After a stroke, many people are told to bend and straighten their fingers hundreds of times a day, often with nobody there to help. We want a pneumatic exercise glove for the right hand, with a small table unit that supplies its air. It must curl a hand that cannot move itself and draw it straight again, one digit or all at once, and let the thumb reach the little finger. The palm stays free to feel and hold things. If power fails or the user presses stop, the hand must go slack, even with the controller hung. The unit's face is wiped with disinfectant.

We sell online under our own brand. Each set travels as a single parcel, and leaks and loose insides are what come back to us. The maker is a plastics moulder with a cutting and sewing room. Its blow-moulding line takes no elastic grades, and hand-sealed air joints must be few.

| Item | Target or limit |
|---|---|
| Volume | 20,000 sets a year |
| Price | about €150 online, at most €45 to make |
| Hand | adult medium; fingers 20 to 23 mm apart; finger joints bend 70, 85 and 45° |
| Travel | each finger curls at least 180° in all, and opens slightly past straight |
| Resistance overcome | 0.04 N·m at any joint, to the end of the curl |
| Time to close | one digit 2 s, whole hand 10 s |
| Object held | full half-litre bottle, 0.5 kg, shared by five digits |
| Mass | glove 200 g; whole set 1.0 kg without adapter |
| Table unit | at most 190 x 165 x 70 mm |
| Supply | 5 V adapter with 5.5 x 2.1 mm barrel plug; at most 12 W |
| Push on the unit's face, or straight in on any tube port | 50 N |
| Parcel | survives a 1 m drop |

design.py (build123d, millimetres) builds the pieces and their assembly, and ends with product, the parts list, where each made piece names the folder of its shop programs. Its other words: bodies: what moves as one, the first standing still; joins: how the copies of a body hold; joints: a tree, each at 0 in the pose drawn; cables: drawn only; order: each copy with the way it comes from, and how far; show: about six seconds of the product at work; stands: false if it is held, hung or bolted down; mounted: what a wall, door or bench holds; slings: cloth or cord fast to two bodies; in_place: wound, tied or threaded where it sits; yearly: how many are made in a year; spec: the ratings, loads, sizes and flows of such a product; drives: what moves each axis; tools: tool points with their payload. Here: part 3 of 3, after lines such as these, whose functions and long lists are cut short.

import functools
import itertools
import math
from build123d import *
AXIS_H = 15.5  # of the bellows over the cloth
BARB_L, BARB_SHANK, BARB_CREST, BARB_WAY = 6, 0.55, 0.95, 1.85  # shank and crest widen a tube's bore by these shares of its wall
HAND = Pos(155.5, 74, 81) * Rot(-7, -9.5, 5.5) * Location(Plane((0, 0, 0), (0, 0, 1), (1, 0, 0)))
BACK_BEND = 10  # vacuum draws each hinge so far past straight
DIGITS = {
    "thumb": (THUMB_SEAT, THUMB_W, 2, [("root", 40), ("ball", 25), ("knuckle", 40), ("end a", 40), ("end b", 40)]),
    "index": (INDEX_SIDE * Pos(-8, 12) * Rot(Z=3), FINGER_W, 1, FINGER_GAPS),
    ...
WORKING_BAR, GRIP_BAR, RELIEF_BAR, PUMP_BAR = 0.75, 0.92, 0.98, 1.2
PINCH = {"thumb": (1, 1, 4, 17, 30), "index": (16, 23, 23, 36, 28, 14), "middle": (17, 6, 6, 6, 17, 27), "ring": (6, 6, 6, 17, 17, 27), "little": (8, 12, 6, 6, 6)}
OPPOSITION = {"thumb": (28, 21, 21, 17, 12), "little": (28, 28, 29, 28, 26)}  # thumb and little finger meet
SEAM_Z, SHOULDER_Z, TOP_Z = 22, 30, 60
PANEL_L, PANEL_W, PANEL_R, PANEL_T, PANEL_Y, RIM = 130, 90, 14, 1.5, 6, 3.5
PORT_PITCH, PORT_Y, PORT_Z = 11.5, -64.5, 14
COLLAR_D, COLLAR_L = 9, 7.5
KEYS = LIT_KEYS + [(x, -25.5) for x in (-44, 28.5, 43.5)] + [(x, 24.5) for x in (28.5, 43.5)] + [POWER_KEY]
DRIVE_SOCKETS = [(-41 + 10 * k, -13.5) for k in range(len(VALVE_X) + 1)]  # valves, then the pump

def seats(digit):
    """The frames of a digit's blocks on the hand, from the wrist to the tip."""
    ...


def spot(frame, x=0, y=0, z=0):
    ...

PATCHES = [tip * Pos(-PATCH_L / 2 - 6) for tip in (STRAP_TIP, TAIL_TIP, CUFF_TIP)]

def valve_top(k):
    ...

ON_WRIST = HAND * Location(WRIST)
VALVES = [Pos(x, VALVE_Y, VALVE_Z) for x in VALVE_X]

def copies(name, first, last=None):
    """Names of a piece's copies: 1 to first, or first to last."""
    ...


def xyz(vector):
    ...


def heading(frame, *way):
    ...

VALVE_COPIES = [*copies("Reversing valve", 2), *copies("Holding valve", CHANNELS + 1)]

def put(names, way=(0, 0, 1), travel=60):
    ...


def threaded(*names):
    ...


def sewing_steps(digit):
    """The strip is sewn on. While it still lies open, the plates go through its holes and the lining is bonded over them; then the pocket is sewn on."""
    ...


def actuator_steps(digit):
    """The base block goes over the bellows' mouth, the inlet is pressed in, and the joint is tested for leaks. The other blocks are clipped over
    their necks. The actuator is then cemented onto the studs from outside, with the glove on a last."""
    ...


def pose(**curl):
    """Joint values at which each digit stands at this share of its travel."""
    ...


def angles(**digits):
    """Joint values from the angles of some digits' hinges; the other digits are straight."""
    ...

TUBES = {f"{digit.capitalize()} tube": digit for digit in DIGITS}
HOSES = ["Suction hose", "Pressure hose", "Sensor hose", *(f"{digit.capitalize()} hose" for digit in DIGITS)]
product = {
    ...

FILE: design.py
    "order": [
        {"put": ["Base-1"]},
        {"put": ["Port block-1"], "path": [[0, 12, 0], [0, 0, 30]]},
        put(copies("Screw", 1, 2)),
        {"group": "valve rack", "steps": [
            {"put": ["Manifold-1"]}, put("Manifold lid-1", (0, 1, 0), 20), put("Short hose-9", (0, 1, 0), 20), put("Relief valve-1", (0, 1, 0), 20),
            put(copies("Short hose", len(VALVES)), (0, -1, 0), 20), put(VALVE_COPIES, (0, -1, 0), 20), put(copies("Silencer", 2), (0, -1, 0), 20),
        ]},
        put("@valve rack"), put(copies("Screw", 3, 4)),
        {"group": "valve bar", "steps": [{"put": ["Valve bar-1"]}, put("Valve pad-1", (0, 0, -1), 10)]},
        put("@valve bar"), put(copies("Screw", 5, 6)),
        {"group": "pump", "steps": [{"put": ["Pump cradle-1"]}, put("Pump-1"), {"put": ["Pump tie-1"], "in_place": "tied"}]},
        put("@pump"), put(copies("Washer", 2)), put(copies("Screw", 7, 8)),
        {"group": "main board", "steps": [{"put": ["Main board-1"]}, put([*copies("Drive socket", len(DRIVE_SOCKETS)), "Link socket-1", "Pressure sensor-1", "DC socket-1"])]},
        put("@main board"), put(copies("Board screw", 4)), put([*copies("Drive plug", len(DRIVE_SOCKETS)), "Link plug-1"]),
        *threaded(*(f"{name}-1" for name in HOSES)),
        {"group": "top", "steps": [
            {"put": ["Cover-1"]}, put("Panel film-1"), put("Panel-1"),
            {"group": "panel board", "steps": [
                {"put": ["Panel board-1"]}, put([*copies("Touch spring", len(KEYS)), *copies("Level display", 2), "Time display-1"]),
                put("Link socket-2", (0, 0, -1)), put("Light mask-1"),
            ]},
            put("@panel board", (0, 0, -1)), put(copies("Board screw", 5, 8), (0, 0, -1)), put("Link plug-2", (0, 0, -1)),
        ]},
        put("@top"), put(copies("Screw", 9, 12), (0, 0, -1)), put(copies("Foot", 4), (0, 0, -1)), put("Power lead-1", (0, 1, 0)),
        {"group": "glove", "steps": [
            {"put": ["Wrap-1"]}, *(put(name, heading(HAND, 1, 0, 0), 100) for name in ("Thumb gusset-1", "Web-1", "Web tail-1", "Little gusset-1")), *threaded(*copies("Zigzag seam", 2)),
            *(move for digit in DIGITS for move in sewing_steps(digit)),
            {"group": "cuff", "steps": [{"put": ["Cuff-1"]}, *threaded("Hook patch-3")]},
            put("@cuff", heading(ON_WRIST, 0, 0, -1)), *threaded("Binding-1", "Binding end-1"),
            *(move for digit in DIGITS for move in actuator_steps(digit)),
        ]},
        put("@glove", (1, 0, 0), 100),
        *threaded(*(f"{name}-1" for name in TUBES)),
        {"group": "strap", "steps": [
            {"put": ["Strap tail-1"]}, put("Strap-1", heading(ON_WRIST, 1, 1, 0)),
            *(put(name, heading(ON_WRIST * place, 0, 0, -1), 10) for name, place in zip(copies("Hook patch", 2), PATCHES)),
            *threaded("Box stitch-1", "Box stitch-2", "Zigzag seam-3"),
        ]},
        {"put": ["@strap"], "in_place": "tied"},
    ],
    "show": [
        {"move": pose(index=0.7, middle=0.8, ring=0.8, little=0.8), "seconds": 1.4},
        {"move": dict.fromkeys(pose(), -0.7 * BACK_BEND), "seconds": 1.2},
        {"move": angles(**OPPOSITION), "seconds": 1.3},
        {"move": pose(), "seconds": 1},
        {"move": angles(**PINCH), "seconds": 1.4},
    ],
    "spec": {
        "grams": 900,  # an estimate: glove 170 g, tubes 100 g, unit and lead 630 g
        "volts": 5,
        "watts": 12,
        "loads": [
            {"in": "Manifold-1", "bar": PUMP_BAR},
            {"on": "Port block-1", "newtons": 50, "way": [0, 1, 0], "at": [0, PORT_Y - COLLAR_L, PORT_Z]},
            {"on": "Panel-1", "newtons": 50, "way": [0, 0, -1], "at": [0, PANEL_Y, TOP_Z]},
        ],
        "flows": [
            {"of": "air", "bar": GRIP_BAR, "bore": 1.8, "in": xyz(spot(valve_top(len(VALVES) - 1 - k), z=BARB_L - 1)), "out": xyz(spot(HAND * seats(digit)[-1], z=AXIS_H))}
            for k, digit in enumerate(DIGITS)
        ],
    },
    "stands": False,
    "mounted": ["Base-1", "Cuff-1"],
}
